# Stacked liquid chromatograph with temperature-controlled vial sampler

**Who needs it and why**
- System makers add their own column, detector and software, and sell the whole to quality-control laboratories.
- They need a ready bench stack that holds and degasses solvents, pumps them, and injects samples from vials, unattended overnight.

**Volume and price**
- 2,000 systems a year.
- A premium product: reliability comes before cost.

**Performance**
- Up to 400 bar, and up to 5 mL/min of any mix of four solvents.
- At least 80 vials, 12 x 32 mm, up to 15 g each, taken in any order.
- Injections up to 80 µL, with at most 60 s of handling per sample, rinsing excluded.
- Samples held at any temperature from 5 to 40 °C in a 25 °C room.

**Size, mass and power**
- At most 400 mm wide, 550 mm deep with signal cables plugged in, and 800 mm high without bottles.
- At most 60 kg in all, and 25 kg for anything lifted separately.
- 100 to 240 V mains, 600 W at most.

**Must fit**
- Four 1-litre bottles with GL45 necks, 65 N together when full.
- 1/16 inch capillary with 10-32 coned fittings, toward the column.
- Mains inlets to IEC 60320 C14.
- CAN on RJ45, remote and RS-232 on 9-way D-sub, and IEEE-488.

**Safety and service**
- Indoor laboratory use with water, methanol and acetonitrile; IEC 61010-1.
- A leak must stay off the electrics and the bench, and must stop the pump.
- No sharp part may move while a user can reach the vials.
- Parts that wear in the liquid path are changed from the front, without unstacking.

**Design reasoning**

**What the brief asks of the mechanics**

A 1/8 inch plunger (3.175 mm, 7.92 mm²) at 400 bar carries 40 N/mm² x 7.92 = 317 N. Its return spring adds up to 26 N, so each plunger drive must push 343 N. A vial weighs only 0.15 N, so the handling needs reach and accuracy more than strength.

**1. One column of five modules**

From the bottom: thermostat, sampler, pump, degasser, solvent cabinet.
- Two stacks side by side would be 2 x 345 = 690 mm wide, against 400 mm allowed.
- Thermostat and sampler in one housing would weigh about 35 kg by estimate, against 25 kg for one lift.
- The thermostat is the heaviest module and stands lowest. It blows cold air up through a duct, 46 x 34 mm inside, into the chamber under the vials.
- The bottles stand highest and feed downward. Their tub holds about 332 x 281 x 59 mm = 5.5 L, more than all four bottles.

**2. The vial goes to the needle**

A needle that visits each vial would drag its 400 bar capillary up to 249 mm from its seat. Here the needle only rises and falls by 83 mm. The sample loop is coiled ten turns round the needle's screw and takes up that lift as a spring.

A gripper on three straight slides would need a third rail over the tray, where the user's hand comes in. Instead, one slide and a lift stand behind the tray and carry a 100 mm swinging arm. With 203 mm of slide travel it reaches all 100 pockets and the needle.

**3. Fingers that fit between vials at any arm angle**

The pockets lie 17 mm apart in every direction, so 17 - 11.4 = 5.6 mm is free between two caps. The rubber-capped fingers are 4.5 mm thick and pointed. Three planet wheels swing them on 5.5 mm cranks. At 0.07 N m each finger presses with 0.07 / (3 x 0.0055) = 4.2 N. The sun wheel is hollow, so the needle can pass through the gripper into the vial.

**4. A needle seated by a spring**

At 400 bar the liquid lifts the needle with at most 40 x π/4 x 1.0² = 31 N. The nut floats on a spring that seats it with 41 N, or 46 N at the end of its slot. The 1.2 mm needle, 75 mm free, buckles at about 71 N. A rigid nut would leave this force to the motor's position.

**5. Two plungers in series**

One plunger of 12.7 mm stroke delivers 100 µL. At 5 mL/min it is empty after 1.2 s, and the flow stops while it refills. A second plunger with half the stroke stores half of each delivery and gives it out during the refill. One motor drives both through 24- and 48-tooth wheels, so they cannot lose step.

**6. What each axis needs and has**

Figures for the motors are before losses, unless called rated.

| Axis | Needs | Has |
|---|---|---|
| Slide | 2.5 kg x (0.2 x 9.81 + 2 m/s²) = 10 N, at a friction of 0.2 | 70 N rated; 2π x 0.25 x 1.5 / 0.010 = 236 N |
| Lift | under 12 N | 120 N rated |
| Arm | under 0.1 N m | 0.14 x 1.5 x 4 = 0.84 N m |
| Needle | 46 N | 150 N rated |
| Metering | 343 N | 600 N rated |
| Valve | up to 1 N m | 0.45 x 32/12 = 1.2 N m at mid swing, where it is least; 0.8 N m rated and 1 N m at peak, so a stiff valve leaves no reserve and overruns the rating: a stronger motor is needed |
| Pump | 343 x 2/2π x 20/24 = 91 N mm at the motor | 600 N mm |

Slide and lift run on 8 mm ground rods in polymer bushes. Each plunger's ball screw bears on an angular contact bearing good for 2 kN of static thrust.

**7. Cold air without water in the electrics**

Four Peltier elements take 4 x 12 V x 4 A = 192 W. They sit between one cold sink and four hot sinks with a fan each. A relay reverses them to heat. Condensate runs into a sump and down a hose past the supply. Nylon bushes keep the clamping screws off the cold metal.

**8. Leaks run downhill to one outlet**

Pans lie under the wet joints of sampler, pump and degasser. Each spills over a weir into a drain cup. Each cup drips into the funnel of the module below, and the lowest has a spigot for a waste hose. A wet sensor stops the pump over CAN or the remote lines. Pans, cups, funnels and tub are polypropylene, which these solvents do not attack. The funnels are inserts in the tops, whose PC-ABS acetonitrile attacks.

**Making it at 2,000 a year**
- Covers: PC-ABS V0, injection moulded, 2.5 mm walls with draft. Bases and tops share most of their shape. Side panels hook behind their neighbours.
- Cases, frames and brackets: galvanised sheet from 1 to 3 mm, laser-cut and folded. This needs no dies and allows changes.
- Board and fan beds in pump and sampler: expanded polypropylene, moulded in two halves that hold board and fan. Only the board's sockets are screwed, to the rear wall.
- Slide carriage, needle arm, pump housing and heat sinks: sawn aluminium extrusions, machined where parts fit. The lift carriage has bosses of several lengths under a 3.5 mm deck and is die-cast.
- Pump head, metering head and needle seat: stainless 316, milled.
- Gripper wheels, arm and pulleys: moulded acetal and nylon.
- Degasser chamber: welded polypropylene. Webs 40 mm apart keep the 4 mm roof at about 4 MPa under full vacuum.
- Bought: motors, screws, bearings, belts, supplies, Peltier elements, valves, damper, membranes, plungers and seals.

**Cables and tubes**
- One ribbon runs to the transport's board and one to the sampling unit's board. Flex cable follows the moving carriages.
- Solvent runs in 3 mm tube to the pump, and in steel capillary after it.
- Each of the four powered modules has its own inlet, earth stud and mains button.
- The thermostat's two temperature sensors have plugs of two and three ways. Swapped, they would drive cooling or heating to its limit and the samples would miss their temperature, though the sinks' thermal cut-outs keep anything from burning.

**Assembly**
1. Build the gripper upward in its open cup: fingers, planets against their stops, sun wheel last.
2. Press the arm's spindle into the lift carriage while a sleeve backs the first bearing's inner ring, so its balls carry no pressing force. Treat the lift screw and ball screws alike.
3. Build the transport and the sampling unit on their own frames. Each drops over two pins in the sampler's floor.
4. Fix the thermostat's hot sinks and supply in its case first, since their screws come from below. Screw each case to its base. Add supply, fan, units, foam and board, then the lid.
5. Hang the side panels, snap on the top, which locks them, then the front.
6. Stack the modules; connect tubes and cables.

**Service**
- The needle is held by a clamp plate with two screws and comes out through the door.
- The pump and metering heads are each held by two long bolts from the front. The seals sit in their rear faces.

**Check against the brief**

| Target | Verdict |
|---|---|
| 2,000 a year, premium | Not costed |
| 400 bar | To be tested. The pump head's bolts see 2 x 40 x 33.2 / (2 x 14.2) = 94 MPa |
| 5 mL/min | Met at the drive's rated speed: 42 mm/s x 7.92 mm² / 2 = 10 mL/min |
| Four solvents | Four degassing channels and a four-way valve: met. The mix's accuracy at 5 mL/min, when each intake lasts 0.6 s, is to be tested |
| 80 vials, 15 g | 100 places: met. The grip on real vials is to be tested |
| 80 µL | The plunger draws 100 µL and the loop holds 900 x 0.126 = 113 µL: met |
| 60 s | Four full arm moves 34 s, needle 8 s, drawing 5 s: 47 s without ramps. To be tested |
| 5 to 40 °C | To be tested |
| Size | 345 wide, about 700 high with the tubes: met. 459 deep over the cables' bends, which leaves 91 mm for longer plugs: met |
| 60 kg; 25 kg | 54 kg in all and about 21 kg for the thermostat, mostly by estimate: to be weighed |
| 100 to 240 V; 600 W | Voltage met. The supplies could give 690 W together, so the real draw is to be tested |
| Bottles, 65 N | Four of 101 mm diameter take 202 x 202 mm of the tub's 328 x 277 mm floor: they fit. Its sag is to be tested |
| Fittings and sockets | Sockets met. The column's capillary starts at the injection valve's 10-32 port, but is drawn 0.8 mm thick: it must become 1/16 inch |
| Leaks | Path provided; flow, sensor response and a soak of the funnels to be tested. The tub has no sensor, so a leaking bottle does not stop the pump: one must be added |
| No moving sharp part | With the door opened, two Hall sensors behind it stop the needle. If the whole front cover is pulled off with its door shut, these sensors and their magnets come away together; a third sensor, on a lug of the sampler's case, then loses the cover's own magnet, 2 mm away, and stops the needle too. How fast needle and arm stop is to be tested |
| Service from the front | Needle and pump seals: met. The four-way valve is held behind the pump's panel, whose screws the side panels cover, so changing it means unstacking: its mounting must be redrawn. The head of one metering bolt overlaps the sample loop's coil by about 2 mm on its way out, so the coil must be pushed aside: to be tested, as is access to the needle seat's rear fitting and the injection valve's seal |
| IEC 61010-1 | To be tested |
| Unattended overnight | Drawn evenly at 5 mL/min, four litres last 4000 / 5 = 800 min. The life of seals, screws and belts is still to be worked out |

**Trade-offs and open risks**
- No axis has a brake. Without power, only friction and the motor's detent hold the lift. If a test shows that it sinks, it must get a brake.
- There is no stop button, and the slide can push with 110 N at its peak. So an open door or a missing cover also stops slide, lift and arm, and the controller holds them there by their motors' current. Whether IEC 61010-1 calls for a button as well must be settled.
- Homing relies on the arm's last place, kept by a backup cell. If it is lost, the raised gripper can meet needle or door hinge. This stays open until the arm has an absolute encoder.

design.py (build123d, millimetres) builds the pieces and their assembly, and ends with product, the parts list, where each made piece names the folder of its shop programs. Its other words: bodies: what moves as one, the first standing still; joins: how the copies of a body hold; joints: a tree, each at 0 in the pose drawn; stops: copies that meet at the end of a range; loops: pins that close a linkage; couples: gears, screws, belts and cables; followers: pushed along until they touch; springs: their two ends; cables: drawn only; order: each copy with the way it comes from, and how far; show: about six seconds of the product at work; along: threaded on before the wire is fixed; carries: the load of its use; yearly: how many are made in a year; spec: the ratings, loads, sizes and flows of such a product; drives: what moves each axis; tools: tool points with their payload. Part 1 of 6:

FILE: design.py
"""Stacked liquid chromatograph: thermostat, vial sampler with its gripper robot, pump, degasser and solvent cabinet."""

from math import acos, asin, atan2, cos, degrees, hypot, pi, radians, sin, sqrt, tan

from build123d import *


# ---------------------------------------------------------------- sizes of every module
# The fronts face +x and the left sides -y. A module's pieces have z = 0 under its feet.
LENGTH, HALF, CORE = 415, 172.5, 162.5  # side panel's length; half widths over the panels and over the bands
NOSE, DOOR_NOSE = 425, 435  # front covers; the bowed door
LOW, MID, TALL = 82, 142, 202  # module heights with feet
THERMOSTAT, SAMPLER, PUMP, DEGASSER, CABINET = 0, MID, MID + TALL, 2 * MID + TALL, 2 * MID + TALL + LOW
POWERED = [(THERMOSTAT, MID), (SAMPLER, TALL), (PUMP, MID), (DEGASSER, LOW)]
WALL, PLAY, DRAFT = 2.5, 0.2, 1
FOOT, BASE_TOP, TOP_BAND = 2, 18, 15.5
BOW_HALF, BOW_TIP = 62.5, 432  # the bands bow forward over their middle third
FEET = [(x, y) for x in (30, 385) for y in (-120, 120)]
VENT_FIRST, VENT_PITCH, VENT_COUNT, VENT_WIDTH, VENT_DEPTH = 26, 7.8, 37, 4, 5
CLIP_SLIT, CLIP_HEIGHT = (3.6, 4.8), 40
CATCH_SMALL, CATCH_LARGE, CATCH_BARB = 15, 20, 1.2
GRILLE_X, GRILLE_ROWS, GRILLE_PITCH, GRILLE_SLOT = (20, 266), 11, 7.8, 4
COLUMN_PITCH = (GRILLE_X[1] - GRILLE_X[0]) / 4
COLUMNS = [GRILLE_X[0] + COLUMN_PITCH * (k + 0.5) for k in range(4)]
GRILLE_SCREW = (399, 35)
WINDOW_X, WINDOW_Z = (228, 397), (43, 153)  # the sampler's side window
WINDOW_CLIPS, STRIP_SCREWS = (254, 320, 384), [(244, 23.5), (372, 23.5)]
PANE_END, PANE_Z = 62.5, (43, 100)  # right end of door and front pane; the pane's heights
HINGE, HINGE_LUGS, DOOR_MAGNETS, DOOR_SWING = (423, 148), (-160, 50), [(-163, 52), (20, 52)], 100
COVER_MAGNET, COVER_LUG, COVER_POST = (150, 109), 409, 412.5  # the sampler front's own magnet, in a post that ends 2 before the sensor on a lug of the case
TUBE_WAY = 77  # notches in the front covers for tubes
BUTTON_Y, BUTTON_TRAVEL, SWITCH_X, LAMP_Y, DRAIN_Y = -138.5, 3, 52, 143, 39
TOP_LIPS, BASE_LIPS, TOP_BARBS = [(3.4, 20), (200, 220), (392, 411.6)], [(9, 22), (200, 220), (380, 392)], (50, 350)
PRY_SLOT, REAR_NOTCHES, REAR_NOTCH_PITCH = 368, {LOW: 0, MID: 5, TALL: 7}, 8
FRONT_TONGUES, TONGUE_WIDTH, TONGUE_SLIT = (-108, 108), 8, 0.8
WELL_X, WELL_HALF, WELL_FLOOR, TUB_SCREWS, FUNNEL = (17, 352), 142, 20, [(60, 0), (330, 0)], (388, 0)
DRAIN, SPIGOT, DRAIN_BORE, NOSE_Z = (412.3, 30), 4.5, 3, 8  # each base's drain cup drips into a funnel in the top cover below

# Steel cases and what stands in them
SHEET, CASE_X, CASE_HALF, CASE_Z = 1, (5, 405), 156.5, 10
FLOOR, REAR, INSIDE = CASE_Z + SHEET, CASE_X[0] + SHEET, CASE_HALF - SHEET
CASE_SCREWS = [(x, y) for x in (104, 392) for y in (-148, 148)]
LID_EARS, LID_SCREW_DROP = (120, 300), 24
PILOT, CLEAR, STANDOFF_HOLE, STANDOFF_HEIGHT = 2.3, 3.4, 4.2, 8
LID_FRONT, LAMP_DROP, LOCATING_PIN, PIN_HOLE = 409, 9.5, (4, 6), 4.5
DUCTS, DUCT_SIZE = [(375, -80), (375, 21)], (50, 38)  # cold air up, return air down
INLET, INLET_SIZE, SUPPLY_TOP = (-138, 36), (24, 31), 71
SUPPLY_SCREWS, SMALL_SUPPLY_SCREWS, MAINS_SCREWS = [(22, 42), (-118, 42)], [(-145, 45), (-99, 45)], [(-138, 58)]
DEGASSER_INLET = (-122, 43)
EARTH_STUDS = {"thermostat": (13.5, -112), "sampler": (40, 42), "pump": (40, 42), "degasser": (40, -60)}
GROMMET, GROMMETS = 12, {"pump": [(-8, 30), (128, 124)], "degasser": [(-125, 30), (LAMP_Y - 5, 66)]}  # for leads, and for the light guide
SOCKET_DROP, SOCKET_RISE, BUS_RISE, BOARD = 51, 6.3, 7.6, 1.6
THERMO_Y, REMOTE_Y, SERIAL_Y, CAN_YS, BUS_Y, ANALOG_Y = 123, 84, 44, (14, -6), -60, 128
DSUB_9, DSUB_15, DSUB_BUS = 25, 33.3, 46.8  # screw spacing of D-sub E, D-sub A and IEEE-488 sockets
JACK, BUS_JACK, BUS_OPENING, BNC_BUSH = 2.845, 3.5, (40.5, 15.5), 12.7  # 4-40 UNC on D-sub, M3.5 on IEEE-488; the panel holes of IEEE-488 and BNC sockets
LINK_SOCKET, REMOTE_SOCKET = (123, 108), (110, 45)  # thermostat; degasser
MAIN_BOARD_X, MAIN_BOARD_HALF = (7, 90), 145
SMALL_BOARD, SIDE_BOARD, BOARD_MARGIN = (90, 90), (110, 60), 5
FAN_Y, FAN_SIZE, FAN_DEPTH = 95, 60, 25
SLOT_HALF, SLOT_DROP = 68, 27
PANELS = {"thermostat": (392, 70, 56), "pump": (345, 136, 110), "degasser": (345, 76, 50)}  # front panel: x, top, upper screw
PAN_X, PAN_HALF, PAN_HEIGHT, PAN_FLOOR, PAN_BOSS = (345.5, 403), 122, 8, 2, 6  # the pans reach from the front panels to the front, under every wet joint
PAN_SCREWS, LEAK_SENSOR, WEIR_Y, WEIR, LIP_END = [(388, -105), (388, 105)], (382, 0), 47, 4.5, 408.5

# Thermostat
SINK_Y, SINK_WIDTH, SINK_BASE, HOT_BASE, SINK_SCREW, SINK_FEET = (-115, 130), 60, 8, 15, 27, (-100, 110)
COLD_Y, COLD_X, COLD_HEIGHT, FIN_START, PELTIER = -80, (16, 270), 50.5, 54, (40, 4)
COLD_DRAIN, LEAD_SHAFT, SINK_BUSH = (276.5, COLD_Y), (275, -37), 4
COLD_Z, COLD_TOP, COLD_FAN_X, COLD_FAN = SUPPLY_TOP + PELTIER[1], 126.5, 285, 50
COLD_SUPPLY_AT, COLD_SUPPLY_SCREWS, COLD_SUPPLY_HEIGHT, COLD_BOARD_AT = (326, -60), [(-30, -60), (30, 60)], 50, (326, 92)

# Degasser
CHAMBER_AT, CHAMBER_SIZE, CHAMBER_EARS = (270, 0), (140, 200, 52), [(0, -108), (0, 108)]
CHANNEL_YS, PORT_ZS, SPOOL = (-60, -20, 20, 60), (20, 38), (35, 100)
VACUUM_PUMP_AT, VACUUM_PUMP_FEET, VACUUM_VALVE_AT, DEGASSER_BOARD_AT = (140, -80), [(0, -42), (0, 42)], (150, 40), (62, 70)

# ---------------------------------------------------------------- sizes of the sampler's robot (product coordinates)
DECK = SAMPLER + FLOOR
POCKET_PITCH, ROW_PITCH, FIRST_POCKET, TRAY_TOP, POCKET_DEPTH = 17, 14.7, (245, -145), 184, 16
POCKETS = [[(FIRST_POCKET[0] + POCKET_PITCH * (k - row % 2 / 2), FIRST_POCKET[1] + ROW_PITCH * row) for k in range(10)] for row in range(10)]
VIALS = POCKETS[2][1:] + POCKETS[3][3:]
TRAY_X, TRAY_Y, TRAY_DECK = (226, 408.8), (-155.2, -2.5), 3
TRAY_SCREWS, TRAY_PINS = [(x, y) for x in (240, 330) for y in (-125, -14)], [(285, -125), (285, -14)]
TRAY_WALL_TOP, HANDLE_X, HANDLE_WIDTH, HANDLE_TOP = TRAY_TOP + 10, (414.5, 417.5), 60, TRAY_TOP + 22
X_AT, X_RANGE, Z_RANGE, THETA_AT, THETA_LIMIT, GRIP_RANGE = -16, (-93, 110), (-21, 49), -73, 135, (0, 115)
Z_PICK = -16  # the height at the tray and at the needle; Z has 5 more to teach it in
THETA_X, ARM, GRIPPER_Z, GRIPPER_R, FINGER_REACH = 306, 100, 232, 18, 22
GRIPPER = (THETA_X + ARM * cos(radians(THETA_AT)), X_AT + ARM * sin(radians(THETA_AT)))

# Drives of the arm
PLATE, CARRIAGE_HALF = 2, 40
FRAME_X, FRAME_Y = (110, 224), (X_AT + X_RANGE[0] - CARRIAGE_HALF, X_AT + X_RANGE[1] + CARRIAGE_HALF)
FRAME_SCREWS, FRAME_PINS = [(x, y) for x in (146, 182) for y in (-120, 110)], [(165, -130), (165, 120)]
X_RODS, X_SCREW, X_LEVEL, X_MOTOR, X_LEAD = (128, 196), 165, 174, (86, 181), 10
CARRIAGE_Z, ROD, ROD_LENGTH, SPACER = (160, 188), 8, 159.5, 18
BOND = 0.05  # the gap for retaining compound or glue
ROD_SEAT, SEAT_625, SEAT_6802 = ROD - 0.02, 15.99, 23.99  # press fits: P7 for the rods, N7 for the bearings
Z_X, Z_RODS, Z_MOTOR_X, Z_LEAD = 214, (-31.5, 31.5), 135, 5
Z_SPACERS = [(x, y) for x in (115, 146) for y in (-30, 30)]
Z_DECK, Z_DECK_THICK, Z_TUBE, ARM_MOTOR_X, ARM_MOTOR_Y = 270.5, 3.5, 48.5, 184, 18
SMALL_PULLEY, LARGE_PULLEY, BELT_PITCH = 20, 30, 2
THETA_MODULE, THETA_PINION, THETA_WHEEL, IDLER_ANGLE = 0.7, 18, 72, 150
IDLER_REACH = THETA_MODULE * (THETA_PINION + THETA_WHEEL) / 2
IDLER = (THETA_X + IDLER_REACH * cos(radians(IDLER_ANGLE)), X_AT + IDLER_REACH * sin(radians(IDLER_ANGLE)))
GRIP_MODULE, SUN_TEETH, PLANET_TEETH = 0.5, 21, 19  # the sun's teeth divide by three, so all planets sit alike on their fingers
FINGER_CRANK, FINGER_WIRE, FINGER_FLAT, FINGER_BEND, FINGER_RADIUS = 5.5, 2.5, 0.85, 50, 3
PLANET_R, PLANET_ANGLES = GRIP_MODULE * (SUN_TEETH + PLANET_TEETH) / 2, (60, 180, 300)
CUP_TOP, COVER_TOP, ARM_TOP, ARM_WAIST = 9.5, 12, 27, 11.5
TRANSPORT_BOARD_AT, SAMPLING_BOARD_AT = (167, 258), (295, 270)  # x, z
X_SENSOR, Z_SENSOR, THETA_SENSOR, SENSOR_POCKET = (205, -76), (12.5, -33.5), 19, 4.5  # on the frame; on the Z deck; behind the spindle
FLEX_X, FLEX_HOLE = 182, -26  # the flex cable rolls in a tunnel under the X carriage and rises through it

# Sampling unit
NEEDLE, NEEDLE_TIP, NEEDLE_LIFT, NEEDLE_LEAD, NEEDLE_D, NEEDLE_POINT = (386, 60), 164.3, 83, 4, 1.2, 0.6  # the lift clears the gripper, through whose middle the needle dips, by 4
OVERTRAVEL, LOOP_R, LOOP_TURNS, LOOP_Z = 2, 12, 10, (168, 192)  # how far the nut goes on against its spring once the needle is seated; the sample loop
MAST_Y, MAST_COLUMN, MAST_ROD, MAST_SCREW, NEEDLE_MOTOR = 99, 357, 376, 396, (388, 133)
BED_PLATE, VALVE_PLATE = 3, 2.5
BED, BLOCK_TOP, SEAT_TOP = (DECK + BED_PLATE + high for high in (0, 8, 10))
MAST_TOP, SLIDER_Z, NEEDLE_ARM_Z = 316, (197, 233), (239, 247)
BLOCK_SCREWS, SEAT_SCREWS = [(367.5, 92), (384.5, 92)], [(NEEDLE[0], NEEDLE[1] + y) for y in (-10, 10)]
BED_SCREWS, BED_PINS = [(305, 20), (335, 20), (270, 99)], [(285, 14), (275, 143)]
SAMPLER_PAN = [(331, 42, 4), (PAN_X[1], 42, 2), (PAN_X[1], 85.5, 4), (346, 85.5, 2), (346, 114.5, 2), (PAN_X[1], 114.5, 4), (PAN_X[1], 150, 4), (331, 150, 4)]  # round the mast, under seat, metering head and valve
SAMPLER_PAN_SCREWS, SAMPLER_LEAK_SENSOR = [(372, 141)], (382, 128)
METERING, METERING_MOTOR_Y = (337, 70, 183), 27
VALVE, VALVE_MOTOR_X, VALVE_OFFSET, VALVE_CRANK, VALVE_SWING = (318, 128, 187), 288, 20, 12, 60
VALVE_FEET, VALVE_MOTOR_FEET = [(308, 112), (308, 144)], [(298, 110), (298, 146)]

# Plunger drives of metering head and pump, along their axis from the head's rear face
PLUNGER, STROKE, BALL_LEAD = 3.175, 12.7, 2  # 1/8 inch sapphire: 100 uL a stroke
SPRING_BOX, DRIVE_END, PUSHER_Z, GUIDE_PIN_AT, SPRING_SEATS = -38, -92, (-75, -34.2), -57, (-31, -4)
HEAD_HALF, METERING_HEAD, PUMP_HEAD, PORT_FACE = 16, 26, 36, 12.5  # the last: how far from its plunger a capillary port begins
PUMP_MODULE, FAST_TEETH, SLOW_TEETH, PINION_TEETH = 0.7, 24, 48, 20
PISTON_HALF = PUMP_MODULE * (FAST_TEETH + SLOW_TEETH) / 4
PINION_Y = -PISTON_HALF - PUMP_MODULE * (SLOW_TEETH + PINION_TEETH) / 2
PURGE = (-63, 82)  # the purge knob stands through the front pane
PUMP_AT = (351, PURGE[0] + PISTON_HALF, PUMP + PURGE[1])
PUMP_BOLT, METERING_BOLT, PUMP_SPACERS = 28.5, 15, [(6, -16.5), (6, 16.5), (30, 0)]
MOUNT, PUMP_MOUNTS = 10, [(x, y) for x in (DRIVE_END + 9, SPRING_BOX - 9) for y in (-45, 45)]
PROPORTIONER, DAMPER = (100, 84), (30, 46)  # y, z on the pump's front panel
HP_THREAD, VALVE_THREAD = 4.826, 8  # 10-32 UNF, M8
PORT_THREAD = {HP_THREAD: 4, VALVE_THREAD: 8}  # how far a fitting is screwed in
PORT_FLOOR, FERRULE, FERRULE_NOSE, FERRULE_ANGLE, TUBE_STOP, FITTING_TOP = 6.4, 3.2, 2.1, 40, 9.8, 8.5  # the 10-32 coned port for 1/16 inch tube
PITCH = {2: 0.4, 3: 0.5, 4: 0.7, 5: 0.8, 8: 1.25, HP_THREAD: 0.794, JACK: 0.635, BUS_JACK: 0.6}

CAP_D, CAP_HEIGHT, CAP_RIBS, TUBE = 54, 27, 44, 3
INSERT_AT, FILTER = CAP_HEIGHT - WALL - 2, (12, 16)
FILTER_AT = INSERT_AT - FILTER[1]
CAPS = [((241, -37, 657), (0.93, -0.25, -0.2)), ((241, 20, CABINET + WELL_FLOOR + WALL + CAP_D / 2), (-0.3, 0.95, -0.05)), ((150, -60, CABINET + WELL_FLOOR + WALL), (0, 0, 1)), ((290, -95, CABINET + WELL_FLOOR + WALL), (0, 0, 1))]
MARKERS = [((278, -84, 692), (1, 0, 0.2)), ((312, -78, 693), (1, 0, 0)), ((309, -73, 684), (1, 0, 0.05))]

CUT = Mode.SUBTRACT
UP, DOWN, FRONT, BACK, RIGHT, LEFT = (0, 0, 1), (0, 0, -1), (1, 0, 0), (-1, 0, 0), (0, 1, 0), (0, -1, 0)


# ---------------------------------------------------------------- sketches and features
def spot(along, u, v, w):
    """A point w along an axis; u and v are the other two coordinates, in the order x, y, z."""
    return Vector(*{"X": (w, u, v), "Y": (u, w, v), "Z": (u, v, w)}[along])


def polar(r, angle, centre=(0, 0)):
    return (centre[0] + r * cos(radians(angle)), centre[1] + r * sin(radians(angle)))


def about(centre, size):
    return (centre - size / 2, centre + size / 2)


def rectangle(u, v, r=0):
    return [(u[0], v[0], r), (u[1], v[0], r), (u[1], v[1], r), (u[0], v[1], r)]


def outline(corners, along="Z", level=0, inset=0):
    """A closed wire through corners (u, v) or (u, v, radius), drawn inset further in."""
    points = [Vector(c[0], c[1]) for c in corners]
    hand = 1 if sum(a.cross(b).Z for a, b in zip(points, points[1:] + points[:1])) > 0 else -1
    runs = []
    for k, corner in enumerate(corners):
        a, b = (points[k] - points[k - 1]).normalized(), (points[(k + 1) % len(points)] - points[k]).normalized()
        turn = atan2(a.cross(b).Z, a.dot(b))
        tip = points[k] + Vector(-a.Y - b.Y, a.X + b.X) * (hand * inset / (1 + a.dot(b)))
        r = corner[2] if len(corner) > 2 else 0
        r = r and max(r - inset * (1 if turn * hand > 0 else -1), 0.2)
        reach = r * tan(abs(turn) / 2)
        run = [tip - a * reach, tip + (b - a).normalized() * (r / cos(turn / 2) - r), tip + b * reach] if r else [tip]
        runs.append([spot(along, p.X, p.Y, level) for p in run])
    edges = []
    for run, after in zip(runs, runs[1:] + runs[:1]):
        if len(run) == 3:
            edges.append(Edge.make_three_point_arc(*run))
        if (run[-1] - after[0]).length > 1e-6:
            edges.append(Edge.make_line(run[-1], after[0]))
    return Wire(edges)


def prism(corners, span, along="Z", draft=0, mode=Mode.ADD, at=((0, 0),), inset=0):
    """Extrudes an outline from span[0] to span[1], narrowing by the draft, once at each place."""
    start = outline(corners, along, span[0], inset)
    if draft:
        solid = Solid.make_loft([start, outline(corners, along, span[1], inset + abs(span[1] - span[0]) * tan(radians(draft)))], ruled=True)
    else:
        solid = Solid.extrude(Face(start), spot(along, 0, 0, span[1] - span[0]))
    add([Pos(spot(along, u, v, 0)) * solid for u, v in at], mode=mode)


def block(x, y, z, along="Z", draft=0, r=0, mode=Mode.ADD):
    """A box; along its axis it runs from the first value to the second."""
    u, v, span = {"X": (y, z, x), "Y": (x, z, y), "Z": (x, y, z)}[along]
    prism(rectangle(sorted(u), sorted(v), r), span, along, draft, mode)


def pads(at, size, span, along="Z", draft=0, r=0, mode=Mode.ADD):
    """A pattern of rectangles, size across."""
    prism(rectangle(about(0, size[0]), about(0, size[1]), r), span, along, draft, mode, at)


def posts(at, d, span, along="Z", draft=0, mode=Mode.ADD):
    """A pattern of round posts or holes, d across where they start."""
    height, way = abs(span[1] - span[0]), spot(along, 0, 0, span[1] - span[0])
    planes = [Plane(spot(along, u, v, span[0]), z_dir=way) for u, v in at]
    add([Solid.make_cone(d / 2, d / 2 - height * tan(radians(draft)), height, p) if draft else Solid.make_cylinder(d / 2, height, p) for p in planes], mode=mode)


MIDDLE = [(0, 0)]


def turned(profile, mode=Mode.ADD):
    """Revolves a profile of (radius, z) about z."""
    revolve(Face(outline(profile, "Y")), Axis.Z, mode=mode)


def sectors(profile, angle, at, mode=Mode.ADD):
    """Revolves a profile of (radius, z) through an angle, once at each (centre, direction of its middle)."""
    arc = Solid.revolve(Face(outline(profile, "Y")), angle, Axis.Z)
    add([Location((*centre, 0), (0, 0, middle - angle / 2)) * arc for centre, middle in at], mode=mode)


def ring(inner, outer, z):
    return [(inner / 2, z[0]), (outer / 2, z[0]), (outer / 2, z[1]), (inner / 2, z[1])]


def folded(path, thick, span, along):
    """Sheet along a square path, lying on the path's left; the inner bend radius is its thickness."""
    points = [Vector(*p) for p in path]
    ways = [(b - a).normalized() for a, b in zip(points, points[1:])]
    near, far = [], []
    for k, p in enumerate(points):
        a, b = ways[max(k - 1, 0)], ways[min(k, len(ways) - 1)]
        turn, q = round(a.cross(b).Z), p + Vector(-a.Y - b.Y, a.X + b.X) * (thick / (1 + a.dot(b)))
        near.append((p.X, p.Y, {1: 2, 0: 0, -1: 1}[turn] * thick))
        far.append((q.X, q.Y, {1: 1, 0: 0, -1: 2}[turn] * thick))
    prism(near + far[::-1], span, along)


def tap_drill(d):
    return round(d - PITCH[d] + 0.001, 1)


def machined(table):
    """Cuts rows of (face, level, kind, d, depth, places). Kinds: drill, tap, thread (in a hole that is there), bore and plunge (flat floor), seat (finished, flat floor), ream, sink, cone (for a ferrule),
    slot and vee (between two places), flat and step (a rectangle, open on three sides)."""
    for face, level, kind, d, depth, at in table:
        along, inward = face[1], -1 if face[0] == "+" else 1
        if kind == "slot":
            (u0, v0), (u1, v1) = at
            prism(rectangle((u0 - d / 2, u1 + d / 2), (v0 - d / 2, v1 + d / 2), d / 2), (level, level + inward * depth), along, mode=CUT)
            continue
        if kind == "vee":
            start, end = (spot(along, u, v, level) for u, v in at)
            down = spot(along, 0, 0, inward)
            side = down.cross(end - start).normalized() * d / 2
            add(Solid.extrude(Face(Wire.make_polygon([start - side, start + side, start + down * depth])), end - start), mode=CUT)
            continue
        if kind in ("flat", "step"):
            prism(rectangle(*zip(*at)), (level, level + inward * depth), along, mode=CUT)
            continue
        r = d / 2
        if kind == "tap":
            core, deep = tap_drill(d) / 2, depth + 2.5 * PITCH[d]
            profile = [(r, 0), (r, depth), (core, depth), (core, deep), (0, deep + 0.364 * core)]
        elif kind == "drill":
            profile = [(r, 0), (r, depth), (0, depth + 0.364 * r)]
        elif kind == "sink":
            profile = [(r, 0), (0, depth)]
        elif kind == "cone":
            profile = [(r, 0), (r - depth * tan(radians(FERRULE_ANGLE / 2)), depth), (0, depth)]
        else:
            profile = [*([(r + 0.3, 0), (r, 0.3)] if kind in ("seat", "ream") else [(r, 0)]), (r, depth), (0, depth)]
        tool = Solid.revolve(Face(outline([(0, 0), *profile], "Y")), 360, Axis.Z)
        add([Plane(spot(along, u, v, level), z_dir=spot(along, 0, 0, inward)).location * tool for u, v in at], mode=CUT)


def gear_face(module, teeth, backlash, level):
    """A 20 degree involute wheel with a tooth on +x."""
    pitch = module * teeth / 2
    base, tip, root = pitch * cos(radians(20)), pitch + module, pitch - 1.25 * module
    involute = lambda r: sqrt(max(r * r / base / base - 1, 0)) - acos(min(base / r, 1))
    half = lambda r: degrees((pi * module / 2 - backlash) / 2 / pitch + involute(pitch) - involute(r))
    start, edges = max(base, root), []
    for k in range(teeth):
        at = lambda r, side, step=0: Vector(*polar(r, 360 * (k + step) / teeth + side * half(r)), level)
        for side in (-1, 1):
            edges.append(Edge.make_three_point_arc(at(start, side), at((start + tip) / 2, side), at(tip, side)))
            if root < start:
                edges.append(Edge.make_line(at(root, side), at(start, side)))
        edges += [Edge.make_three_point_arc(at(tip, -1), at(tip, 0), at(tip, 1)), Edge.make_line(at(root, 1), at(root, -1, 1))]
    return Face(Wire(edges))


def gear(module, teeth, span, backlash=0.08):
    extrude(gear_face(module, teeth, backlash, span[0]), span[1] - span[0], dir=UP)


def meshing(turn, teeth, toward, other_teeth):
    """How far a wheel is turned to mesh with one that stands at turn and sees it toward that angle."""
    return toward + 180 + 180 / other_teeth - (turn - toward) * teeth / other_teeth


def pulley_radius(teeth):
    return teeth * BELT_PITCH / 2 / pi - 0.254  # GT2 profile


def pulley_teeth(teeth, span):
    r, step, edges = pulley_radius(teeth), 360 / teeth, []
    half = degrees(0.62 / r)
    for k in range(teeth):
        at = lambda radius, angle: Vector(*polar(radius, k * step + angle), span[0])
        edges += [Edge.make_three_point_arc(at(r, -half), at(r - 0.7, 0), at(r, half)), Edge.make_three_point_arc(at(r, half), at(r, step / 2), at(r, step - half))]
    extrude(Face(Wire(edges)), span[1] - span[0], dir=UP)


def d_bore(d, flat, span):
    """A bore with a flat toward +x."""
    half = sqrt(d * d / 4 - flat * flat)
    a, b = Vector(flat, half, span[0]), Vector(flat, -half, span[0])
    extrude(Face(Wire([Edge.make_three_point_arc(a, (-d / 2, 0, span[0]), b), Edge.make_line(b, a)])), span[1] - span[0], dir=UP, mode=CUT)


def grid(us, vs):
    return [(u, v) for u in us for v in vs]


def square(side, centre=(0, 0)):
    return grid(about(centre[0], side), about(centre[1], side))


def shifted(points, by):
    return [(u + by[0], v + by[1]) for u, v in points]


def pin_holes(pins, span):
    """A hole and a slot for two locating pins that stand one behind the other in y."""
    d = LOCATING_PIN[0] + 0.1
    posts(pins[:1], d, span, mode=CUT)
    pads(pins[1:], (d, d + 1), span, r=d / 2, mode=CUT)


def board_holes(size, centre=(0, 0)):
    return grid(about(centre[0], size[0] - 2 * BOARD_MARGIN), about(centre[1], size[1] - 2 * BOARD_MARGIN))


# ---------------------------------------------------------------- moulded covers
BAND = [(1, -CORE, 3), (LENGTH - 1, -CORE, 3), (LENGTH - 1, -BOW_HALF, 6), (BOW_TIP, 0, 200), (LENGTH - 1, BOW_HALF, 6), (LENGTH - 1, CORE, 3), (1, CORE, 3)]
RIM = CORE + PLAY  # where the side panels' flanges end
SKIN = HALF - WALL  # their inner face
COVER_BACK, SPIGOT_END = LENGTH + 0.4, -12


def notch(width, mouth, floor):
    """A notch in a rim, wider at its mouth."""
    half = width / 2 + abs(mouth - floor) * tan(radians(3))
    return [(-half, mouth), (-width / 2, floor), (width / 2, floor), (half, mouth)]


def panel_z(height):
    return (BASE_TOP, height - TOP_BAND - PLAY)


def panel_middle(height):
    return sum(panel_z(height)) / 2


def make_base(ducts=False):
    inner = FOOT + WALL
    with BuildPart() as base:
        prism(BAND, (BASE_TOP, FOOT), draft=DRAFT)
        fillet(base.edges().group_by(Axis.Z)[0], 1)
        block((LENGTH - 3, LENGTH - 0.3), (96, 148), (BASE_TOP, 9), draft=DRAFT)  # type plate
        prism(BAND, (BASE_TOP, inner), draft=DRAFT, mode=CUT, inset=WALL)
        prism(notch(VENT_WIDTH, BASE_TOP, BASE_TOP - VENT_DEPTH), (-HALF, HALF), "Y", mode=CUT, at=[(VENT_FIRST + VENT_PITCH * k, 0) for k in range(VENT_COUNT)])
        prism(notch(21, BASE_TOP, inner), (LENGTH - 6, NOSE), "X", mode=CUT, at=[(BUTTON_Y, 0)])
        prism(notch(6.4, BASE_TOP, inner), (LENGTH - 2, NOSE), "X", mode=CUT, at=[(DRAIN_Y, 0)])
        posts([DRAIN], SPIGOT, (FOOT, inner), mode=CUT)
        posts(FEET, 20, (FOOT, 0))
        posts(FEET, 15, (0, FOOT), mode=CUT)
        pads([(208, y) for y in (-148, -30, 148)], (392, 1.6), (inner, CASE_Z), draft=DRAFT)  # ribs under the case
        posts(FEET, 19, (inner, CASE_Z), draft=DRAFT)  # the case bears straight on the feet
        posts(FEET, 15.6, (CASE_Z, inner), draft=DRAFT, mode=CUT)
        pads(grid(range(100, 381, 70), about(BUTTON_Y, 5.4)), (12, 1.6), (inner, CASE_Z - 1), draft=DRAFT)  # push rod guides
        posts(CASE_SCREWS, 7, (inner, CASE_Z), draft=DRAFT)
        posts(CASE_SCREWS, PILOT, (CASE_Z, 3.5), mode=CUT)
        posts(TUB_SCREWS, 11, (inner, 8), draft=DRAFT)
        posts(TUB_SCREWS, 6.8, (FOOT, 5.5), draft=DRAFT, mode=CUT)
        posts(TUB_SCREWS, CLEAR, (5.5, 8), mode=CUT)
        if ducts:
            pads(DUCTS, DUCT_SIZE, (FOOT, inner), r=3, mode=CUT)
    return base.part


def make_sampler_base():
    return make_base(ducts=True)


def top_band(builder):
    """The hollow band that tops a module, with its name plate; z = 0 on top."""
    prism(BAND, (-TOP_BAND, 0), draft=DRAFT)
    fillet(builder.edges().group_by(Axis.Z)[-1], 1.2)
    block((LENGTH - 3, LENGTH - 0.3), (-149, -97), (-TOP_BAND, -5.5), draft=DRAFT)
    prism(BAND, (-TOP_BAND, -WALL), draft=DRAFT, mode=CUT, inset=WALL)


def funnel(at, top, under):
    """A funnel in a wall, over a spigot for the drain tube."""
    posts([at], SPIGOT + 0.2, (under, SPIGOT_END), draft=0.6)
    posts([at], DRAIN_BORE + 2 * WALL, (top, top - WALL), draft=45, mode=CUT)
    posts([at], DRAIN_BORE, (top - WALL, SPIGOT_END), draft=0.6, mode=CUT)


FUNNEL_BODY = 10


def make_drain_funnel():
    """Hangs by its rim in a top cover, whose PC-ABS acetonitrile would attack; z = 0 on the cover. The base above keeps it in."""
    with BuildPart() as insert:
        turned([(DRAIN_BORE / 2 - 0.1, SPIGOT_END), (SPIGOT / 2, SPIGOT_END), (SPIGOT / 2 + 0.1, PLAY - WALL), (3.4, PLAY - WALL), (FUNNEL_BODY / 2, -1), (FUNNEL_BODY / 2, 0),
                (6.5, 0), (6.5, 0.8), (4.3, 0.8), (DRAIN_BORE / 2, -2)])
    return insert.part


def make_top_cover(ducts=False):
    skirt, catch = CORE - WALL, -12.6
    with BuildPart() as top:
        top_band(top)
        posts(FEET, 14.4, (0, 1.5), draft=30)  # centre the feet of the next module
        for side in (-1, 1):
            pads([(x, side * (skirt - 1.6)) for x in TOP_BARBS], (11, 3.9), (0, catch), draft=DRAFT, mode=CUT)
            for x in TOP_BARBS:
                prism([(side * y, z) for y, z in ((skirt + 1, -TOP_BAND), (skirt - 1.6, -TOP_BAND), (skirt - 3, catch - 0.8), (skirt - 3, catch), (skirt + 1, catch))], about(x, 10), "X")
        prism(notch(11, -TOP_BAND, -6), (LENGTH - 6, NOSE), "X", mode=CUT, at=[(LAMP_Y, 0)])
        prism(notch(10, -TOP_BAND, 1.5 - TOP_BAND), (-HALF, HALF), "Y", mode=CUT, at=[(PRY_SLOT, 0)])  # a blade goes in here to free the barbs
        posts([DRAIN], FUNNEL_BODY + PLAY, (0, -WALL), mode=CUT)
        if ducts:
            pads(DUCTS, DUCT_SIZE, (0, -WALL), r=3, mode=CUT)
    return top.part


def make_thermostat_top():
    return make_top_cover(ducts=True)


def make_tub():
    """z = 0 on the rim."""
    floor = WELL_FLOOR - LOW
    well, dish, dip = rectangle(WELL_X, (-WELL_HALF, WELL_HALF), 5), 20, 1.2
    low, slope = rectangle(WELL_X, (-WELL_HALF, WELL_HALF), 24), (LOW - WELL_FLOOR) * tan(radians(3))
    with BuildPart() as tub:
        top_band(tub)
        for inset, z, mode in ((0.15 - WALL, floor, Mode.ADD), (0, floor + WALL, CUT)):  # the corners' blends widen toward the floor
            add(Solid.make_loft([outline(well, "Z", -WALL if inset else 0, inset), outline(low, "Z", z, inset + slope)], ruled=True), mode=mode)
        add(Pos(*FUNNEL) * Solid.make_cone(dish, 4, dip, Plane((0, 0, -WALL), z_dir=DOWN)))
        add(Pos(*FUNNEL) * Solid.make_cone(dish, 4, dip, Plane((0, 0, 0), z_dir=DOWN)), mode=CUT)
        funnel(FUNNEL, -dip, -dip - WALL)
        posts(TUB_SCREWS, 7, (floor, 8 - LOW), draft=DRAFT)
        posts(TUB_SCREWS, PILOT, (8 - LOW, 17 - LOW), mode=CUT)
    return tub.part


def side_shell(builder, x, z):
    """A left panel: a shallow tray whose flanges point to the case, open at its front end."""
    block((x[0], x[1] + 9), (-RIM, -HALF), z, "Y", draft=5, r=2.5)
    fillet(builder.edges().group_by(Axis.Y)[0], 1)
    block((x[0] + WALL, x[1] + 20), (-RIM, -SKIN), (z[0] + WALL, z[1] - WALL), "Y", draft=5, mode=CUT)
    block((x[1], x[1] + 30), (-RIM + 5, -HALF - 1), (z[0] - 20, z[1] + 20), "Y", mode=CUT)


def lips(places, z, way):
    """Tabs that hook behind the rim of the base (way -1) or the skirt of the top cover (way 1)."""
    for x in places:
        block(x, (-RIM, -RIM + 3), (z, z - way * WALL), "Y")
        block((x[0] + 0.4, x[1] - 0.4), (-RIM + 3, -RIM + 4.8), (z + way * WALL, z - way * 2.1), "Y", draft=2)
        block((x[0] + 3, x[1] - 3), (-RIM + 4.8, -CASE_HALF - PLAY), (z - way * 0.3, z - way * 1.8), "Y", draft=2)


def screw_wells(at):
    posts(at, 10, (-SKIN, -HALF + 6.5), "Y", draft=DRAFT)
    posts(at, 7, (-HALF + 6.5, -CASE_HALF), "Y", draft=DRAFT)
    posts(at, 6.5, (-HALF, -HALF + 4), "Y", draft=DRAFT, mode=CUT)
    posts(at, CLEAR + 0.4, (-HALF + 4, -CASE_HALF), "Y", draft=DRAFT, mode=CUT)


def side_panel(height, catch=0, grille=False, window=False, right=False):
    z, middle = panel_z(height), panel_middle(height)
    with BuildPart() as panel:
        side_shell(panel, (0, LENGTH), z)
        block((CLIP_SLIT[0], 8.5), (-RIM + 0.1, -SKIN), (z[0] - 1, z[0] + 5), "Y", draft=DRAFT, mode=CUT)  # frees the rear clip
        block(CLIP_SLIT, (-HALF, -SKIN + 0.1), (z[0] - 1, z[0] + CLIP_HEIGHT), "Y", mode=CUT)
        block((0, 1), (-RIM, -RIM - 2), about(middle, 16), "Y")  # land for the gate
        for k in range(REAR_NOTCHES[height]):
            block((-1, CLIP_SLIT[0] - 0.4), (-RIM, -RIM - 5), about(z[1] - 10 - REAR_NOTCH_PITCH * k, 5.5), "Y", draft=DRAFT, mode=CUT)
        lips(TOP_LIPS, z[1], 1)
        lips(BASE_LIPS[:2] if window else BASE_LIPS, z[0], -1)
        if catch:
            posts([(LENGTH, middle)], 2 * catch + 0.8, (-HALF, -SKIN), "Y", mode=CUT)
            pads([(LENGTH - catch - 9.5, middle)], (5, 16), (-SKIN, -SKIN - CATCH_BARB - 0.1), "Y", mode=CUT)  # the catch's barb drops in here
        if grille:
            rows = [middle + GRILLE_PITCH * (k - (GRILLE_ROWS - 1) / 2) for k in range(GRILLE_ROWS)]
            pads(grid(COLUMNS, rows), (COLUMN_PITCH - 2, GRILLE_SLOT), (-HALF, -SKIN), "Y", mode=CUT)
            screw_wells([GRILLE_SCREW])
        if window:
            block((WINDOW_X[0], NOSE), (-HALF - 1, -RIM + 6), (0, WINDOW_Z[1]), "Y", mode=CUT)
        if right:
            mirror(about=Plane.XZ, mode=Mode.REPLACE)
    return panel.part


def make_low_left_panel():
    return side_panel(LOW, CATCH_SMALL)


def make_low_right_panel():
    return side_panel(LOW, CATCH_SMALL, right=True)


def make_pump_left_panel():
    return side_panel(MID, CATCH_LARGE)


def make_pump_right_panel():
    return side_panel(MID, CATCH_LARGE, right=True)


def make_thermostat_left_panel():
    return side_panel(MID, CATCH_LARGE, grille=True)


def make_thermostat_right_panel():
    return side_panel(MID, CATCH_LARGE, grille=True, right=True)


def make_sampler_left_panel():
    return side_panel(TALL, window=True)


def make_sampler_right_panel():
    return side_panel(TALL, right=True)


def make_window_strip():
    with BuildPart() as strip:
        side_shell(strip, (WINDOW_X[0] - 20, LENGTH), (BASE_TOP, WINDOW_Z[0] + 20))
        block((0, WINDOW_X[0] + 0.3), (-HALF - 1, -RIM + 1), (0, TALL), "Y", mode=CUT)
        block((0, NOSE), (-HALF - 1, -RIM + 1), (WINDOW_Z[0], TALL), "Y", mode=CUT)
        pads([(x, WINDOW_Z[0] + 1.5) for x in WINDOW_CLIPS], (13, 11), (-SKIN, -SKIN + 1.8), "Y")
        block(about(WINDOW_CLIPS[1], 12), (-RIM, -RIM - 2), (BASE_TOP, BASE_TOP + 1), "Y")  # land for the gate
        screw_wells(STRIP_SCREWS)
    return strip.part


def make_side_window():
    x, z = (WINDOW_X[0] + PLAY, WINDOW_X[1]), (WINDOW_Z[0], WINDOW_Z[1] - PLAY)
    behind = (-SKIN, -SKIN + 1.8)
    with BuildPart() as window:
        block(x, (-SKIN, -HALF + 0.3), z, "Y")
        block((x[0] - 3, x[1] - 1), behind, (z[1] - 4, z[1] + 3), "Y")
        block((x[0] - 3, x[0] + 4), behind, (z[0] - 4, z[1]), "Y")
        block((x[0], x[1] - 1), behind, (z[0] - 4, z[0] + 7), "Y")
        pads([(clip, z[0]) for clip in WINDOW_CLIPS], (13 + 2 * PLAY, 16), behind, "Y", mode=CUT)
    return window.part


def front_shell(builder, height):
    z = panel_z(height)
    block((COVER_BACK, NOSE), (-HALF, HALF), (z[0] + PLAY, z[1]), "X", draft=DRAFT, r=2)
    fillet(builder.edges().group_by(Axis.X)[-1], 1)
    block((COVER_BACK, NOSE - WALL), (-SKIN, SKIN), (z[0] + PLAY + WALL, z[1] - WALL), "X", draft=DRAFT, mode=CUT)
    pads(grid((-TUBE_WAY, TUBE_WAY), z), (20, 12), (COVER_BACK, NOSE - 4), "X", draft=DRAFT, mode=CUT)


def make_low_front():
    with BuildPart() as front:
        front_shell(front, LOW)
    return front.part


def make_thermostat_front():
    with BuildPart() as front:
        front_shell(front, MID)
        block((NOSE, NOSE - 0.5), (-HALF - 1, PANE_END), PANE_Z, "X", mode=CUT)
    return front.part


def make_pump_front():
    with BuildPart() as front:
        front_shell(front, MID)
        block((LENGTH, NOSE + 1), (-HALF - 1, PANE_END), PANE_Z, "X", mode=CUT)
    return front.part


def make_pump_pane():
    z, behind = (PANE_Z[0] + PLAY, PANE_Z[1] - PLAY), NOSE - WALL
    with BuildPart() as pane:
        block((COVER_BACK, NOSE), (-HALF, PANE_END - PLAY), z, "X", draft=DRAFT)
        block((COVER_BACK, behind), (-SKIN, HALF), (0, MID), "X", draft=DRAFT, mode=CUT)
        pads([(-50, z[0] - 0.5), (-50, z[1] + 0.5)], (220, 7), (behind, behind - 1.8), "X")  # welding flanges
        posts([PURGE], 28, (NOSE, behind), "X", mode=CUT)
    return pane.part


def make_sampler_front():
    z, behind = panel_z(TALL), NOSE - WALL
    with BuildPart() as front:
        front_shell(front, TALL)
        block((LENGTH, NOSE + 1), (-HALF - 1, PANE_END), WINDOW_Z, "X", mode=CUT)
        for y in HINGE_LUGS:  # each holds the rod in two slots that open opposite ways
            block((NOSE, behind), about(y, 6), (HINGE[1] - 3, WINDOW_Z[1] + 1), "X")
            block((behind, behind - 2.5), about(y, 5.8), (HINGE[1] - 2.8, WINDOW_Z[1] + 4), "X")
            for side in (-1, 1):
                block((HINGE[0] - side * 1.1, HINGE[0] + side * 4), (y - side * 0.6, y + side * 4), about(HINGE[1], 2.2), "X", mode=CUT)
        pads([(y, WINDOW_Z[0] + 4) for y, _ in DOOR_MAGNETS], (12, 18), (behind, behind - 2), "X")  # door stops either side of the tray's way; they carry the Hall sensors
        posts([COVER_MAGNET], 7, (behind, COVER_POST), "X", draft=DRAFT)
        posts([COVER_MAGNET], 2.8, (COVER_POST, behind), "X", mode=CUT)
        posts([COVER_MAGNET], 4.1, (COVER_POST, COVER_POST + 2), "X", mode=CUT)
        for level, way in ((z[0] + PLAY, -1), (z[1], 1)):  # spring tongues behind the bands; their barbs slope both ways, so a pull of 35 N at an edge frees the cover
            pads([(y, level) for y in FRONT_TONGUES], (TONGUE_WIDTH + 2 * TONGUE_SLIT, 8), (COVER_BACK, behind), "X", mode=CUT)
            tongue = [(behind, -0.12), (LENGTH - 3.4, 0), (LENGTH - 4.4, 1), (LENGTH - 4.7, 1), (LENGTH - 6, -0.2), (LENGTH - 6, -1.4), (behind, -1.65)]
            for y in FRONT_TONGUES:
                prism([(x, level + way * rise) for x, rise in tongue], about(y, TONGUE_WIDTH), "Y")
    return front.part


DOOR_HOLES = [("-Y", -HALF, "drill", 2.1, 4, [HINGE]), ("+Y", PANE_END - 0.3, "drill", 2.1, 4, [HINGE])]


def make_door(moulded=False):
    z, y, thick = (WINDOW_Z[0] + 0.5, WINDOW_Z[1] - 1), (-HALF, PANE_END - 0.3), 2.2
    middle, back = sum(z) / 2, WINDOW_X[1] + 0.8

    def bow(offset, mode):
        with BuildSketch(Plane.XZ) as side:
            with BuildLine():
                arc = ThreePointArc((NOSE - offset, z[0]), (DOOR_NOSE - offset, middle), (NOSE - offset, z[1]))
                Polyline(arc @ 1, (back - 1, z[1]), (back - 1, z[0]), arc @ 0)
            make_face()
        return extrude(side.sketch, HALF + 1, both=True, mode=mode)

    with BuildPart() as door:
        block((back, DOOR_NOSE + 1), y, z, "X", draft=0.6)
        bow(0, Mode.INTERSECT)
        room = Solid.make_loft([outline(rectangle((y[0] + thick, y[1] - thick), (0, TALL)), "X", x, inset) for x, inset in ((back, 0), (DOOR_NOSE, 0.4))], ruled=True)
        add(room & bow(thick, Mode.PRIVATE), mode=CUT)
        block((back, HINGE[0] - 3.5), (0, HALF), (0, TALL), "X", mode=CUT)
        prism([(back, z[0] - 1), (back, z[0] + 3.8), (HINGE[0], z[0] + 0.3), (HINGE[0], z[0] - 1)], (-HALF, HALF), "Y", mode=CUT)  # swings clear of the strip
        pads([(lug, z[1]) for lug in HINGE_LUGS], (7, 17), (HINGE[0] - 4, DOOR_NOSE), "X", mode=CUT)
        posts(DOOR_MAGNETS, 7.6, (NOSE + 3, NOSE - WALL), "X", draft=DRAFT)
        bow(0, Mode.INTERSECT)
        posts(DOOR_MAGNETS, 4.1, (NOSE - WALL, NOSE - WALL + 2), "X", mode=CUT)
        machined([] if moulded else DOOR_HOLES)
    return door.part


HINGE_ROD = HALF + PANE_END - 1.3


def make_hinge_rod():
    with BuildPart() as rod:
        posts(MIDDLE, 2, (0, HINGE_ROD))
    return rod.part


CATCH_FOOT = NOSE - WALL - LENGTH


def catch_piece(r):
    """x = 0 at the side panel's front edge, y = 0 on its outer face."""
    with BuildPart() as catch:
        posts(MIDDLE, 2 * r, (WALL + 0.1, 0.6), "Y")
        block((0, r + 1), (0, 5), (-r - 1, r + 1), "Y", mode=CUT)
        block((-r - 11, CATCH_FOOT), (WALL + 0.1, WALL + 1.7), (-7, 7), "Y")  # spring tongue with its barb
        prism([(-r - 7.2, WALL + 0.1), (-r - 7.2, WALL - CATCH_BARB), (-r - 8.2, WALL - CATCH_BARB), (-r - 11, WALL + 0.1)], (-7, 7))
        block((CATCH_FOOT - 1.6, CATCH_FOOT), (WALL + 1.7, WALL + 10), (-7, 7), "Y", draft=0.6)  # the foot that is welded to the front
        block(about(-r - 2, 1.6), (WALL + 1.7, HALF - CASE_HALF - 2.5), (-7, 7), "Y", draft=0.6)  # meets the steel case before the tongue is overbent
    return catch.part


def make_small_catch():
    return catch_piece(CATCH_SMALL)


def make_large_catch():
    return catch_piece(CATCH_LARGE)


def make_push_rod():
    """The mains button and the rod that works the switch in the supply; y = 0 on its axis."""
    low = FOOT + WALL
    with BuildPart() as rod:
        block((SWITCH_X, LENGTH - 2), about(0, 3.4), (low, CASE_Z - PLAY), draft=DRAFT)
        block((LENGTH - 3, LENGTH + 2), about(0, 20), (low, 16), draft=DRAFT, r=1)
        block((SWITCH_X, SWITCH_X + 3.5), about(0, 3.4), (low, 17), draft=DRAFT)
    return rod.part

def make_light_pipe():
    """The status lamp's lens; z = 0 on the top cover, y = 0 in its middle."""
    with BuildPart() as lens:
        block((LENGTH - 3.65, LENGTH - 1.2), about(0, 10.8), (-10, -6), "X")
        block((LENGTH - 3.65, LENGTH - 5.4), about(0, 17), (-TOP_BAND + 1, -4), "X")
    return lens.part


def leak_pan(plan, screws, sensor, rise=0):
    """z = 0 under it. The floor falls by rise toward the sensor; what the pan can't hold runs over a weir and a lip into the drain cup"""
    with BuildPart() as pan:
        prism(plan, (PAN_HEIGHT, 0), draft=3)
        block((PAN_X[1] - 1, LIP_END), about(WEIR_Y, 6), (PAN_HEIGHT, WEIR - 1.5), draft=3)
        prism(plan, (PAN_HEIGHT, PAN_FLOOR), draft=3, inset=1.8, mode=CUT)
        for side in (-1, 1) if rise else ():
            prism([(side * 6, PAN_FLOOR), (side * (PAN_HALF - 1.5), PAN_FLOOR + rise), (side * (PAN_HALF - 1.5), PAN_FLOOR)], (PAN_X[0] + 1.5, PAN_X[1] - 1.5), "X")
        posts(screws, 7, (PAN_FLOOR, PAN_BOSS), draft=DRAFT)  # higher than the weir
        posts(screws, CLEAR, (PAN_BOSS, 0), draft=0.6, mode=CUT)
        posts([sensor], 8, (PAN_FLOOR, PAN_HEIGHT), draft=DRAFT)
        posts([sensor], 4.9, (PAN_HEIGHT, PAN_FLOOR), mode=CUT)
        pads([sensor], (10, 3), (PAN_HEIGHT, PAN_FLOOR), draft=DRAFT, mode=CUT)  # lets the liquid reach the sensor, and leaves two jaws that grip it
        prism(notch(2.8, PAN_HEIGHT, WEIR), (PAN_X[1] - 3, LIP_END + 1), "X", mode=CUT, at=[(WEIR_Y, 0)])
        if not rise:
            posts(SEAT_SCREWS, CLEAR, (0, PAN_FLOOR), mode=CUT)  # the needle seat's foot closes these
    return pan.part


def make_leak_pan():
    return leak_pan(rectangle(PAN_X, (-PAN_HALF, PAN_HALF), 4), PAN_SCREWS, LEAK_SENSOR, 1.2)


def make_sampler_leak_pan():
    return leak_pan(SAMPLER_PAN, SAMPLER_PAN_SCREWS, SAMPLER_LEAK_SENSOR)


CUP_PLAN, CUP_Z, NOSE_END = [(CASE_X[1] + 0.4, 24, 1.6), (419.2, 24, 1.6), (413.4, 52, 1.6), (CASE_X[1] + 0.4, 52, 1.6)], (FOOT + WALL, FLOOR - PLAY), NOSE + 1
DOWN_DRAIN, NOSE_DRAIN = [("-Z", 0.5, "drill", DRAIN_BORE, 5.5, [DRAIN])], [("+X", NOSE_END, "drill", 3.5, 12.5, [(DRAIN_Y, NOSE_Z)])]


def make_drain_cup(holes=DOWN_DRAIN):
    """Lies in the front of a base, with its nose through the rim; the spigot in its floor is drilled open"""
    with BuildPart() as cup:
        prism(CUP_PLAN, CUP_Z[::-1], draft=DRAFT)
        prism(notch(5.6, CUP_Z[1], NOSE_Z - 3), (LENGTH - 1, LENGTH + 4), "X", at=[(DRAIN_Y, 0)])
        posts([(DRAIN_Y, NOSE_Z)], 5.4, (LENGTH + 3, NOSE_END), "X")
        prism(CUP_PLAN, (CUP_Z[1], CUP_Z[0] + 1.2), draft=DRAFT, inset=1.2, mode=CUT)
        posts([DRAIN], SPIGOT + 0.05, (CUP_Z[0], 0.5))
        pads([(CASE_X[1] - 1.2, y) for y in about(DRAIN_Y, 18)], (4.8, 1.4), (CASE_Z - 0.1, CUP_Z[0]), draft=DRAFT)  # the case holds it down by these
        machined(holes)
    return cup.part


def make_waste_outlet():
    """The same moulding in the lowest base, with its nose drilled open for the hose to the waste bottle."""
    return make_drain_cup(NOSE_DRAIN)


def make_bottle_cap():
    """For GL45 bottles; z = 0 at its mouth. Its thread is drawn plain"""
    r = CAP_D / 2
    with BuildPart() as cap:
        turned([(22.7, 0), (r, 0), (r - 0.1, 5), (r - 1.5, 5), (r - 2.2, CAP_HEIGHT, 2), (17, CAP_HEIGHT), (17, CAP_HEIGHT - WALL), (22.3, CAP_HEIGHT - WALL)])
        rib = Solid.make_cone(1.2, 0.8, CAP_HEIGHT - 7.5, Plane((r - 1.8, 0, 5), z_dir=(-0.012, 0, 1)))
        with PolarLocations(0, CAP_RIBS):
            add(rib)
    return cap.part


# The insert snaps into the cap, which turns on it; air enters the bottle round the tube.
INSERT_PROFILE = [(1.6, 0), (21.5, 0), (21.5, 2), (16.85, 2), (16.85, 4.65), (17.45, 4.65), (17.45, 4.9), (16.6, 5.9), (6, 5.9), (5, 10), (1.6, 10)]


def make_cap_insert():
    with BuildPart() as insert:
        turned(INSERT_PROFILE)
    return insert.part


# ---------------------------------------------------------------- steel cases
def panel_screws(name):
    x, _, upper = PANELS[name]
    return [(x - 8, FLOOR + 18), (x - 8, upper)]


def lid_screws(height):
    return [(x, height - LID_SCREW_DROP) for x in LID_EARS]


def in_rear(at, size, r=0):
    pads(at, size, (0, REAR + 0.5), "X", r=r, mode=CUT) if isinstance(size, tuple) else posts(at, size, (0, REAR + 0.5), "X", mode=CUT)


def in_floor(at, size, r=0):
    pads(at, size, (0, FLOOR), r=r, mode=CUT) if isinstance(size, tuple) else posts(at, size, (0, FLOOR), mode=CUT)


def in_sides(at, size, sides=(-1, 1), r=0):
    for side in sides:
        span = (side * INSIDE, side * HALF)
        pads(at, size, span, "Y", r=r, mode=CUT) if isinstance(size, tuple) else posts(at, size, span, "Y", mode=CUT)


def rear_vents(ys, z, rows):
    in_rear(grid(ys, [z + 5.5 * k for k in range(rows)]), (15, 3), 1.5)


def rear_socket(y, z, spacing):
    bus = spacing == DSUB_BUS
    in_rear([(y, z)], BUS_OPENING if bus else (spacing - 6.5, 10), 2)
    in_rear(grid(about(y, spacing), [z]), 3.7 if bus else 3.1)


def case_tray(name, height):
    top = height - 4.6
    folded([(-CASE_HALF, top), (-CASE_HALF, CASE_Z), (CASE_HALF, CASE_Z), (CASE_HALF, top)], SHEET, (CASE_X[0] + 3, CASE_X[1]), "X")
    folded([(CASE_X[0], top), (CASE_X[0], CASE_Z), (20, CASE_Z)], SHEET, about(0, 2 * CASE_HALF - 6), "Y")
    in_floor(CASE_SCREWS, CLEAR)
    in_floor([EARTH_STUDS[name]], 4)
    in_floor([(SWITCH_X + (3.5 - BUTTON_TRAVEL) / 2, BUTTON_Y)], (3.5 + BUTTON_TRAVEL, 5))
    in_sides(lid_screws(height), PILOT)


def controller_rear(height):
    """The rear wall of a module with a main board."""
    z = height - SOCKET_DROP
    for y in (REMOTE_Y, SERIAL_Y):
        rear_socket(y, z, DSUB_9)
    rear_socket(BUS_Y, z + BUS_RISE - SOCKET_RISE, DSUB_BUS)
    in_rear(grid([*about((REMOTE_Y + SERIAL_Y) / 2, 5), *about(CAN_YS[1] - 16, 5)], [z + 1]), (3, 15), 1.5)
    in_rear([(y, z + 0.5) for y in CAN_YS], (16.5, 14.5))
    in_rear([INLET], (INLET_SIZE[0] + 1, INLET_SIZE[1] + 1), 2)
    in_rear(SUPPLY_SCREWS, CLEAR)
    in_rear([(0, height - SLOT_DROP)], (2 * SLOT_HALF - 16, 12))
    in_rear(grid((-SLOT_HALF, SLOT_HALF), [height - SLOT_DROP]), PILOT)
    rear_vents([42 + 17 * k for k in range(7)], 23, 9)  # into the fan
    rear_vents([-100 + 17 * k for k in range(7)], 23, 9)  # out of the supply
    rear_vents([side * (90 + 17 * k) for side in (-1, 1) for k in range(3)], height - 32, 3)  # over the board


def sink_feet():
    return [(x + side * SINK_SCREW, y) for x in COLUMNS for side, y in zip((-1, 1), SINK_FEET)]


EXHAUST_Z = FLOOR + FAN_SIZE / 2 + 3
EXHAUST_SCREWS = [(x + side * 25, EXHAUST_Z + 25) for x in COLUMNS for side in (-1, 1)]
